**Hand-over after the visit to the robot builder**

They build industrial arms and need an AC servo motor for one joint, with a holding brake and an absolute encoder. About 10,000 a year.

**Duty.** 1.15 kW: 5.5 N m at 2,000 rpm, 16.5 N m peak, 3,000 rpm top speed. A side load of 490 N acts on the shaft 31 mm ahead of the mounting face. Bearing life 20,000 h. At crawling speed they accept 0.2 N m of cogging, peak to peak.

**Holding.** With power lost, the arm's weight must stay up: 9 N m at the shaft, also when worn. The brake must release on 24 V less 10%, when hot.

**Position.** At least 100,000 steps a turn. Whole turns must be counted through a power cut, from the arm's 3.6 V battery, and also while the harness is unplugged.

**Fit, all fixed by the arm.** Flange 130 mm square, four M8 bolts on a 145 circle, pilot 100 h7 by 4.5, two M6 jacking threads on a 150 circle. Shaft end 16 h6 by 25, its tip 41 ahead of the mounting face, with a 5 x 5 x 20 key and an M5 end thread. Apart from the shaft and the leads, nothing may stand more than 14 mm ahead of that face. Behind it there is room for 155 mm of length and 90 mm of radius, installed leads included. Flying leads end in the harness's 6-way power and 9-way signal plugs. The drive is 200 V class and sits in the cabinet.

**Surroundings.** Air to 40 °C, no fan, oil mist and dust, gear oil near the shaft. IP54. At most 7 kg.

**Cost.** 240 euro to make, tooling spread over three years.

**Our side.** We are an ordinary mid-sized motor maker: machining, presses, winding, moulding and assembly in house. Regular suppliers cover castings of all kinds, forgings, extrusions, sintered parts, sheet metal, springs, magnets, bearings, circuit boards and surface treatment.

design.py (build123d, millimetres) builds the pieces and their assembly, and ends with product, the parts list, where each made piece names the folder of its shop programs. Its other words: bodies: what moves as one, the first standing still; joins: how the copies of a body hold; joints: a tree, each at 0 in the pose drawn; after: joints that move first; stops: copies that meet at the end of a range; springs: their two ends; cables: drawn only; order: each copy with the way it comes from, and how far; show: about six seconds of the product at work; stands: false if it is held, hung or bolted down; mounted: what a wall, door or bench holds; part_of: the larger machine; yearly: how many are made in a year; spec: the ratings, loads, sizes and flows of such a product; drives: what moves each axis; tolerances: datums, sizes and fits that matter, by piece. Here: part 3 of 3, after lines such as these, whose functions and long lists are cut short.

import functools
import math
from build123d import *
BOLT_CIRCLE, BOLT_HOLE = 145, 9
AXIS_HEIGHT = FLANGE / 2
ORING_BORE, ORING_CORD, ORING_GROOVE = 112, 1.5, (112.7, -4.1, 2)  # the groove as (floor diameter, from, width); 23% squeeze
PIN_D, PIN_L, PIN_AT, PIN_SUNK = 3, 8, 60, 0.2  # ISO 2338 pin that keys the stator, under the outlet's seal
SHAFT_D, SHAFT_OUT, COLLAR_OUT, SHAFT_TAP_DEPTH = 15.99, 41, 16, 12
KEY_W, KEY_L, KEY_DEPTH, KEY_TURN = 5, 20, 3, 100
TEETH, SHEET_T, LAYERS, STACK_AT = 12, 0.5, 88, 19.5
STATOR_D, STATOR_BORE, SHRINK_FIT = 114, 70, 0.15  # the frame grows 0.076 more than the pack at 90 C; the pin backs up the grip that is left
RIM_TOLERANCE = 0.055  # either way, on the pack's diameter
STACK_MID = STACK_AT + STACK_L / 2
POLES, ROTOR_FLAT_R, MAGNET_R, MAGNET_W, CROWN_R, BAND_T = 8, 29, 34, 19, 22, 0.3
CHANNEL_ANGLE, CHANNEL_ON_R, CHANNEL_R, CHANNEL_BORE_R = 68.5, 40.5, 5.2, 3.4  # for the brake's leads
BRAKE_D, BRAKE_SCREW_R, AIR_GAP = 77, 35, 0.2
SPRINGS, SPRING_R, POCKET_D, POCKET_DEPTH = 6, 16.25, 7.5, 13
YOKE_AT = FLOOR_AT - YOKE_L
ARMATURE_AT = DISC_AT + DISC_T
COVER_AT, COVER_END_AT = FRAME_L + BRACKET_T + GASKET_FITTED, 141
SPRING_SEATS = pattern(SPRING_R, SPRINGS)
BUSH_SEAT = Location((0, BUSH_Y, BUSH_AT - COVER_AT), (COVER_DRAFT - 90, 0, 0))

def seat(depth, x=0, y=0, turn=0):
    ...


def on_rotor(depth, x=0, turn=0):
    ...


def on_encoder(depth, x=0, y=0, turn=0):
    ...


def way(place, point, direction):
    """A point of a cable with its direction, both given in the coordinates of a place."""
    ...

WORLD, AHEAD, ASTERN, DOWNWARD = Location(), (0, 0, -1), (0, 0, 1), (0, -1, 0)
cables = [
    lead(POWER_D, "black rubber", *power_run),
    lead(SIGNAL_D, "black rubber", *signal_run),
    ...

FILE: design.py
# ---------------------------------------------------------------- product


def copies(name, count):
    return [f"{name}-{k + 1}" for k in range(count)]


def made(folder, material, finish, **more):
    return {"folder": folder, "material": material, "finish": finish, **more}


def bought(name, material, finish, grams, **more):
    return {"bought": name, "material": material, "finish": finish, "grams": grams, **more}


def put(names, side=None, travel=20, **more):
    return {"put": [names] if isinstance(names, str) else names, **({"from": list(side), "travel": travel} if side else {}), **more}


def heading(place, direction):
    return way(place, (0, 0, 0), direction)[2]


FRONT, REAR, ABOVE, BELOW = (1, 0, 0), (-1, 0, 0), (0, 0, 1), (0, 0, -1)
KEY_SIDE = heading(on_rotor(0), (1, 0, 0))
stator_stack, rotor_stack = copies("Stator lamination", LAYERS), copies("Rotor lamination", LAYERS)

coils, liners, insulators, magnets = copies("Stator coil", TEETH), copies("Slot liner", TEETH), copies("End insulator", 2), copies("Rotor magnet", POLES)
front_bearing, rear_bearing = ([f"{end} bearing {ring} ring-1" for ring in ("outer", "inner")] for end in ("Front", "Rear"))

product = {
    "name": "AC servo motor with brake and absolute encoder",
    "yearly": 10000,
    "part_of": "industrial robot arm",
    "stands": False,
    "mounted": ["Frame-1"],  # bolted by its flange to the robot's joint
    "pieces": {
        "Frame": made("frame", "aluminium A356", "#2a2c2b paint"),
        "Seal cover": made("seal_cover", "aluminium A380", "aluminium"),
        "Rear bracket": made("rear_bracket", "aluminium A380", "#2a2c2b paint"),
        "Cover": made("cover", "PBT-GF30 V0", "black plastic"),
        "Cover gasket": made("cover_gasket", "foam", "black rubber"),  # closed-cell nitrile sponge
        "Lead outlet": made("lead_outlet", "PBT-GF30 V0", "black plastic"),
        "Outlet seal": made("outlet_seal", "rubber NBR", "black rubber"),
        "Stator lamination": made("stator_lamination", "electrical steel M400-50A", "steel"),
        "End insulator": made("end_insulator", "PBT-GF30 V0", "white plastic"),
        "Connection board": made("connection_board", "FR4", "green plastic"),
        "Shaft": made("shaft", "steel C45", "bright steel"),
        "Rotor lamination": made("rotor_lamination", "electrical steel M400-50A", "steel"),
        "Balance ring": made("balance_ring", "brass C260", "brass"),
        "Brake hub": made("brake_hub", "sintered steel", "steel"),
        "Friction disc": made("friction_disc", "bakelite", "brown plastic"),  # a phenolic friction compound with a certified static friction of 0.4
        "Fixed plate": made("fixed_plate", "mild steel S235", "blackened steel"),
        "Armature": made("armature", "mild steel S235", "blackened steel"),
        "Brake spacer": made("brake_spacer", "free-cutting steel 11SMnPb30", "zinc steel"),
        "Brake spring": made("brake_spring", "spring steel", "steel"),
        "Brake yoke": made("brake_yoke", "mild steel S235", "zinc steel"),
        "Brake bobbin": made("brake_bobbin", "PBT-GF30 V0", "white plastic"),
        "Encoder base": made("encoder_base", "PPS-GF40", "black plastic"),
        "Encoder hub": made("encoder_hub", "aluminium 6061-T6", "aluminium"),
        "Light board": made("light_board", "FR4", "green plastic"),
        "Encoder board": made("encoder_board", "FR4", "green plastic"),
        "Stator coil": bought("enamelled copper winding wire 0.63 mm grade 2 class F, 15.4 m, for a motor coil 200 V 2.3 A", "copper", "copper", 43),
        "Slot liner": bought("aramid and polyester slot insulation 0.25 x 48, class F, from the roll", "aramid paper", "#e8e0c8 plastic", 0.6),
        "Stator pin": {"bought": f"ISO2338 {PIN_D}x{PIN_L}"},
        "Brake coil": bought("enamelled copper winding wire 0.315 mm class F, 160 m, for a brake coil 24 V 16 W", "copper", "copper", 112),
        "Rotor magnet": bought("neodymium magnet N42SH, loaf 19 x 5 x 43.5, crown R22", "NdFeB", "nickel", 27),
        "Magnet band": bought("glass-fibre banding tape 0.3 x 10, resin-impregnated", "glass fibre", "#c8b478 plastic", 5),
        "Front bearing outer ring": {"bought": "BEARING 6204"},  # the outer rings are drawn with balls, cage and seals
        "Front bearing inner ring": {"bought": "BEARING 6204"},  # ordered with radial clearance C3
        "Rear bearing outer ring": {"bought": "BEARING 6001"},
        "Rear bearing inner ring": {"bought": "BEARING 6001"},
        "Oil seal": bought("rotary shaft seal 20 x 35 x 7, type AS, fkm", "rubber FKM", "#4a3328 rubber", 10),
        "Sealant bead": bought("silicone sealant", "silicone", "#e6dcae rubber", 0.5),
        "Bush sealant": bought("polyurethane sealant", "polyurethane", "black rubber", 0.1),
        "Bracket O-ring": {"bought": f"ORING {ORING_BORE}x{ORING_CORD}"},
        "Wave washer": bought("wave spring washer for bearing 6001, 27 x 21 x 0.3, 50 N", "spring steel", "bright steel", 0.5, flexible=True),
        "Shim": bought("bearing shim ring 21 x 27 x 0.5", "steel", "steel", 0.9),
        "Bearing circlip": bought("shaft circlip DIN 471 20 x 1.2, groove 19 x 1.3", "spring steel", "blackened spring steel", 1.3),
        "Hub circlip": bought("shaft circlip DIN 471 15 x 1, groove 14.3 x 1.1", "spring steel", "blackened spring steel", 0.7),
        "Rear circlip": bought("shaft circlip DIN 471 12 x 1, groove 11.5 x 1.1", "spring steel", "blackened spring steel", 0.5),
        "Output key": bought("square-ended parallel key DIN6885 B 5 x 5 x 20, steel C45", "steel C45", "bright steel", 3.9),
        "Hub key": bought("parallel key DIN6885 A 5 x 5 x 12, steel C45", "steel C45", "bright steel", 2.1),
        # All machine screws but the earth screw go in with thread locker, which only the turning one has as a join
        "Seal cover screw": {"bought": "ISO4762 M4x10", "finish": "steel"},
        "Seal cover washer": bought("conical spring washer M4 for cap screws, 4.3 x 7.5 x 0.7", "spring steel", "steel", 0.2),
        "Frame screw": {"bought": "ISO7045 M4x12", "finish": "blackened steel"},
        "Brake screw": {"bought": "ISO4762 M4x10"},
        "Fixed plate screw": {"bought": "ISO10642 M3x20"},
        "Earth screw": {"bought": "ISO7045 M4x8"},
        "Base screw": {"bought": "ISO7045 M3x8"},
        "Base washer": {"bought": "ISO7089 M3"},
        "Cover screw": {"bought": "ISO7045 M3x8"},
        "Outlet screw": {"bought": "ISO7045 M3x8"},
        "Clip screw": {"bought": "ISO7045 M3x8", "finish": "brass"},
        "Clip washer": {"bought": "ISO7089 M3", "finish": "brass"},
        "Light board screw": {"bought": "TAPPING 2.2x4.5"},
        "Board screw": {"bought": "TAPPING 2.2x6.5"},
        "Hub screw": {"bought": "ISO4026 M3x6"},
        "Earth washer": bought("spring lock washer M4, DIN 127 B, 4.1 x 7.6 x 0.9", "zinc steel", "zinc steel", 0.2),
        "Earth lug": bought("bare ring terminal 2.5 mm2, M4", "copper, tinned", "tin", 1.2),
        "Code disc": bought("chrome-on-glass code disc 42 x 18 x 1, three nonius tracks 1.1 apart, 17 bit", "glass", "clear", 2.8),
        "Grating": bought("chrome-on-glass reticle 6 x 6 x 0.5", "glass", "clear", 0.05),
        "Photodiode array": bought("photodiode array with amplifiers, 6 channels, 3.3 V", "epoxy", "black plastic", 0.2),
        "Light source": bought("infrared LED 850 nm with collimating lens, TO-46, 1.4 V 50 mA, 125 C", "steel", "nickel", 0.3),
        "Turn magnet": bought("ring magnet 12 x 8 x 3, magnetised across, neodymium, 150 C", "neodymium magnet", "nickel", 1.4),
        "Pin header": bought("board stacking pin header 1 x 2, 2.54", "brass", "black plastic", 0.1),
        "Pin socket": bought("low-profile board socket 1 x 2, 2.54, 4.3 high", "brass", "black plastic", 0.1),
        "Board socket": bought("side-entry board socket, 2 mm pitch, 6 way, 2 A, 105 C", "pa66", "white plastic", 0.5),
        "Board plug": bought("crimp plug, 2 mm pitch, 6 way, 2 A, 105 C", "pa66", "white plastic", 0.4),
        "Brake connector": bought("wire-to-wire connector, 2 way, 2 mm pitch, 2 A, 125 C", "pa66", "white plastic", 0.3),  # both halves
        "Lead sleeve": bought("silicone sleeve grommet 4 x 3 x 7.5", "silicone", "white rubber", 0.1),
        "Cable bush": bought("strain relief bushing, hole 12 x 10.8, round cord 6", "pa6", "black plastic", 1.6),
        "Cable clip": bought("nylon P-clip, bore 6.8, M3", "pa66", "natural white nylon", 0.5),
        "Anchor tie": bought("cable tie 2.5 x 100, nylon, 80 N", "pa66", "#d2c47c plastic", 0.3, flexible=True),
        "Key tie": bought("cable tie 2.5 x 100, nylon, 80 N", "pa66", "black plastic", 0.3, flexible=True),  # for shipping: cut off before the motor is fitted
        "Bundle tie": bought("cable tie 3.6 x 140, nylon, 180 N", "pa66", "black plastic", 0.6, flexible=True),
        "Power plug": bought("power plug, Universal MATE-N-LOK 6 way, 600 V 19 A", "pa66", "#eadfc2 plastic", 9),
        "Signal plug": bought("signal plug, Mini-Universal MATE-N-LOK 9 way", "pa66", "#eadfc2 plastic", 5),
        "Marker sleeve": bought("cable marker sleeve 4.6 x 13", "PVC", "#eadfc2 plastic", 0.1),
        "Bullet terminal": bought("insulated bullet terminal 4 mm", "brass", "#e8e4d4 plastic", 0.8),
    },
    "bodies": {
        "frame": ["Frame-1"],
        # The friction disc turns with the rotor, but also floats along the hub's teeth
        "rotor": ["Shaft-1", "Output key-1", "Key tie-1", *copies("Balance ring", 2), *rotor_stack, *magnets, "Magnet band-1", front_bearing[1],
                  rear_bearing[1], "Bearing circlip-1", "Rear circlip-1", "Hub key-1", "Brake hub-1", "Hub circlip-1", "Friction disc-1",
                  "Encoder hub-1", "Code disc-1", "Turn magnet-1", "Hub screw-1"],
        "armature": ["Armature-1"],
    },
    "joins": [
        *[[a, b, "press"] for stack in (stator_stack, rotor_stack) for a, b in zip(stack, stack[1:])],  # by their dimples
        *[[name, "Frame-1", "press"] for name in stator_stack],  # the hot frame is shrunk on the pack
        ["Stator pin-1", "Frame-1", "press"],
        ["Front bearing outer ring-1", "Frame-1", "press"],
        # Where a join names one lamination or magnet, it holds along all of them
        *[[liner, stator_stack[LAYERS // 2], "glue"] for liner in liners],  # impregnating resin
        *[[insulator, stator_stack[end], "glue"] for insulator, end in zip(insulators, (0, -1))],  # impregnating resin
        *[[coil, insulator, "tie"] for coil in coils for insulator in insulators],
        *[[coil, "Connection board-1", "solder"] for coil in coils],
        *[[name, "Shaft-1", "press"] for name in [*rotor_stack, *copies("Balance ring", 2), front_bearing[1], rear_bearing[1], "Output key-1", "Hub key-1"]],
        *[[magnet, rotor_stack[LAYERS // 2], "glue"] for magnet in magnets],
        ["Magnet band-1", magnets[0], "glue"],
        ["Balance ring-1", rotor_stack[0], "glue"],
        ["Balance ring-2", rotor_stack[-1], "glue"],
        ["Key tie-1", "Shaft-1", "tie"],
        ["Bearing circlip-1", "Shaft-1", "snap"],
        ["Hub circlip-1", "Shaft-1", "snap"],
        ["Rear circlip-1", "Shaft-1", "snap"],
        ["Oil seal-1", "Seal cover-1", "press"],
        ["Sealant bead-1", "Seal cover-1", "glue"],  # the sealant also beds the cover's face and its screws, where it isn't drawn
        ["Sealant bead-1", "Frame-1", "glue"],
        ["Brake coil-1", "Brake bobbin-1", "tie"],
        ["Brake bobbin-1", "Brake yoke-1", "glue"],
        *[[name, "Brake yoke-1", "press"] for name in copies("Brake spacer", 3)],
        ["Lead sleeve-1", "Brake yoke-1", "glue"],
        ["Brake connector-1", "Rear bracket-1", "glue"],  # by its coil side, so that the other half can be pulled
        ["Hub screw-1", "Encoder hub-1", "glue"],  # thread locker
        ["Code disc-1", "Encoder hub-1", "glue"],
        ["Turn magnet-1", "Encoder hub-1", "glue"],
        ["Photodiode array-1", "Encoder board-1", "solder"],
        ["Grating-1", "Photodiode array-1", "glue"],
        ["Pin header-1", "Light board-1", "solder"],
        ["Light source-1", "Light board-1", "solder"],
        ["Pin socket-1", "Encoder board-1", "solder"],
        ["Board socket-1", "Encoder board-1", "solder"],
        ["Board plug-1", "Board socket-1", "press"],  # held by its sprung contacts and a friction catch
        ["Cable bush-1", "Cover-1", "snap"],
        ["Bush sealant-1", "Cover-1", "glue"],
    ],
    "joints": [
        {"name": "shaft", "type": "hinge", "on": "frame", "moves": "rotor", "at": [0, 0, AXIS_HEIGHT], "axis": list(FRONT), "after": {"brake": AIR_GAP}},
        {"name": "brake", "type": "slide", "on": "frame", "moves": "armature", "at": [-ARMATURE_AT, 0, AXIS_HEIGHT], "axis": list(REAR), "range": [0, AIR_GAP]},
    ],
    "stops": [{"joint": "brake", "at": 0, "between": ["Armature-1", "Friction disc-1"]},
              {"joint": "brake", "at": AIR_GAP, "between": ["Armature-1", "Brake yoke-1"]}],
    "springs": [{"copy": name, "from": ["frame", list(seat(YOKE_AT + POCKET_DEPTH, x, y).position)],
                 "to": ["armature", list(seat(YOKE_AT - AIR_GAP, x, y).position)]}
                for name, (x, y) in zip(copies("Brake spring", SPRINGS), SPRING_SEATS)],
    # All coils and magnets drive the shaft, and the brake coil pulls the armature, which is no axis of the controller
    "drives": [{"joint": "shaft", "by": [coils[0], magnets[0]], "rated": 5.5, "peak": 16.5, "speed": 18000, "brake": True}],
    "cables": cables,
    "order": [
        {"group": "stator", "steps": [
            put(stator_stack[0]), *[put(name, REAR, 2) for name in stator_stack[1:]], put(liners, REAR, 50), put(insulators[0], FRONT, 10),
            put(insulators[1], REAR, 10), put(coils, in_place="wound"), put("Connection board-1", REAR, 10)]},
        {"group": "rotor pack", "steps": [put(rotor_stack[0]), *[put(name, REAR, 2) for name in rotor_stack[1:]]]},
        {"group": "rotor", "steps": [
            put("Shaft-1"), *[put(name, REAR, 110) for name in ("Balance ring-1", "@rotor pack", "Balance ring-2")],
            *[put(magnet, heading(on_rotor(0, turn=360 * k / POLES), (1, 0, 0)), 10) for k, magnet in enumerate(magnets)],
            put("Magnet band-1", in_place="wound"), put("Hub key-1", KEY_SIDE, 8), put("Brake hub-1", REAR, 55), put("Hub circlip-1", REAR, 45)]},
        {"group": "seal cover", "steps": [put("Seal cover-1"), put("Oil seal-1", FRONT, 10)]},
        {"group": "brake coil", "steps": [put("Brake bobbin-1"), put("Brake coil-1", in_place="wound")]},
        # The brake is built poles up, with its disc centred on a mandrel, and its gap and torque are tested before it is fitted.
        {"group": "brake", "steps": [
            put("Brake yoke-1"), put("@brake coil", FRONT), put("Lead sleeve-1", heading(seat(0, turn=CHANNEL_ANGLE), (1, 0, 0)), 10),
            put(copies("Brake spacer", 3), FRONT), put(copies("Brake spring", SPRINGS), FRONT), put("Armature-1", FRONT), put("Friction disc-1", FRONT),
            put("Fixed plate-1", FRONT), put(copies("Fixed plate screw", 3), FRONT, 25)]},
        {"group": "bracket", "steps": [
            put("Rear bracket-1"), put("@brake", FRONT, 45), put(copies("Brake screw", 3), REAR), put("Brake connector-1", FRONT),
            put("Earth lug-1", FRONT), put("Earth washer-1", FRONT), put("Earth screw-1", FRONT), put("Bracket O-ring-1", FRONT)]},
        {"group": "rotor in its bracket", "steps": [put("@rotor"), put("@bracket", REAR, 55), put("Shim-1", REAR, 25), put("Wave washer-1", REAR, 25),
                                                    put(rear_bearing, REAR, 25), put("Rear circlip-1", REAR, 15)]},
        {"group": "light", "steps": [put("Light board-1"), put(["Pin header-1", "Light source-1"], REAR, 5)]},
        {"group": "code wheel", "steps": [put("Encoder hub-1"), put("Code disc-1", REAR, 5), put("Turn magnet-1", REAR, 5)]},
        {"group": "encoder board", "steps": [put("Encoder board-1"), put("Photodiode array-1", FRONT, 5), put("Grating-1", FRONT, 5),
                                             put("Pin socket-1", FRONT, 5), put("Board socket-1", REAR, 5)]},
        {"group": "cover", "steps": [put("Cover-1"), put("Cable bush-1", heading(seat(COVER_AT) * BUSH_SEAT, ASTERN), 15),
                                     put("Bush sealant-1", in_place="poured")]},
        put("Frame-1"), put("Stator pin-1", ABOVE, 10), put("@stator", REAR, 80),
        # The power cable comes in with its seal, and its cores are soldered while the frame is open.
        put("Outlet seal-1", ABOVE), put("Lead outlet-1", ABOVE), put(copies("Outlet screw", 2), ABOVE), put(front_bearing, FRONT, 25),
        # The rotor is held at both ends: by its bracket, and by a bar in its M5 thread that slides in the front bearing and then draws the journal in.
        put("@rotor in its bracket", REAR, 130), put(copies("Frame screw", 4), REAR), put("Bearing circlip-1", FRONT, 45),
        put("@seal cover", FRONT, 45), put(copies("Seal cover washer", 4), FRONT), put(copies("Seal cover screw", 4), FRONT),
        put("Sealant bead-1", in_place="poured"),
        put("Encoder base-1", REAR, 15), put(copies("Base washer", 3), REAR), put(copies("Base screw", 3), REAR),
        put("@light", REAR), put(copies("Light board screw", 2), REAR), put("@code wheel", REAR), put("@encoder board", REAR, 10),
        put(copies("Board screw", 3), REAR, 10),
        # The hub is slid back until a feeler lies between disc and grating, and locked. The angle of the poles is then measured and stored in the board.
        put("Hub screw-1", KEY_SIDE, 25),
        put("Cover gasket-1", REAR, 55), put("Board plug-1", heading(on_encoder(0), (0, 1, 0)), 10),
        put("@cover", REAR, 55), put(copies("Cover screw", 4), REAR),
        put("Cable clip-1", ABOVE), put("Clip washer-1", ABOVE), put("Clip screw-1", ABOVE),
        put(["Anchor tie-1", *copies("Bundle tie", 2)], in_place="tied"),
        put(["Power plug-1", "Signal plug-1"], FRONT), put(copies("Marker sleeve", 2), BELOW, 10), put(copies("Bullet terminal", 2), BELOW, 10),
        put("Output key-1", KEY_SIDE, 8), put("Key tie-1", in_place="tied"),
    ],
    "show": [
        {"move": {"brake": AIR_GAP}, "seconds": 0.4},
        {"move": {"shaft": 90}, "seconds": 0.8},
        {"move": {"shaft": -90}, "seconds": 1},
        {"move": {"shaft": 1080}, "seconds": 3.4},
        {"move": {"brake": 0}, "seconds": 0.4},
    ],
    "tolerances": {  # the stator's shrink fit
        "Frame": {"features": [{"at": [STATOR_D / 2, 0, STACK_MID], "size": "JS7"}]},
        "Stator lamination": {"features": [{"at": [(STATOR_D + SHRINK_FIT) / 2, 0, SHEET_T / 2], "size": [-RIM_TOLERANCE, RIM_TOLERANCE]}]},
    },
    "spec": {
        "grams": 6100,
        "volts": 200,
        "watts": 1150,
        "mates": [["Frame-1", f"PCD {BOLT_CIRCLE}"], ["Shaft-1", "M5"]],
        "loads": [{"joint": "shaft", "newton_metres": 16.5},
                  {"on": "Shaft-1", "newtons": 490, "way": [0, 0, -1], "at": [SHAFT_OUT - KEY_L / 2, 0, AXIS_HEIGHT]}],
    },
}
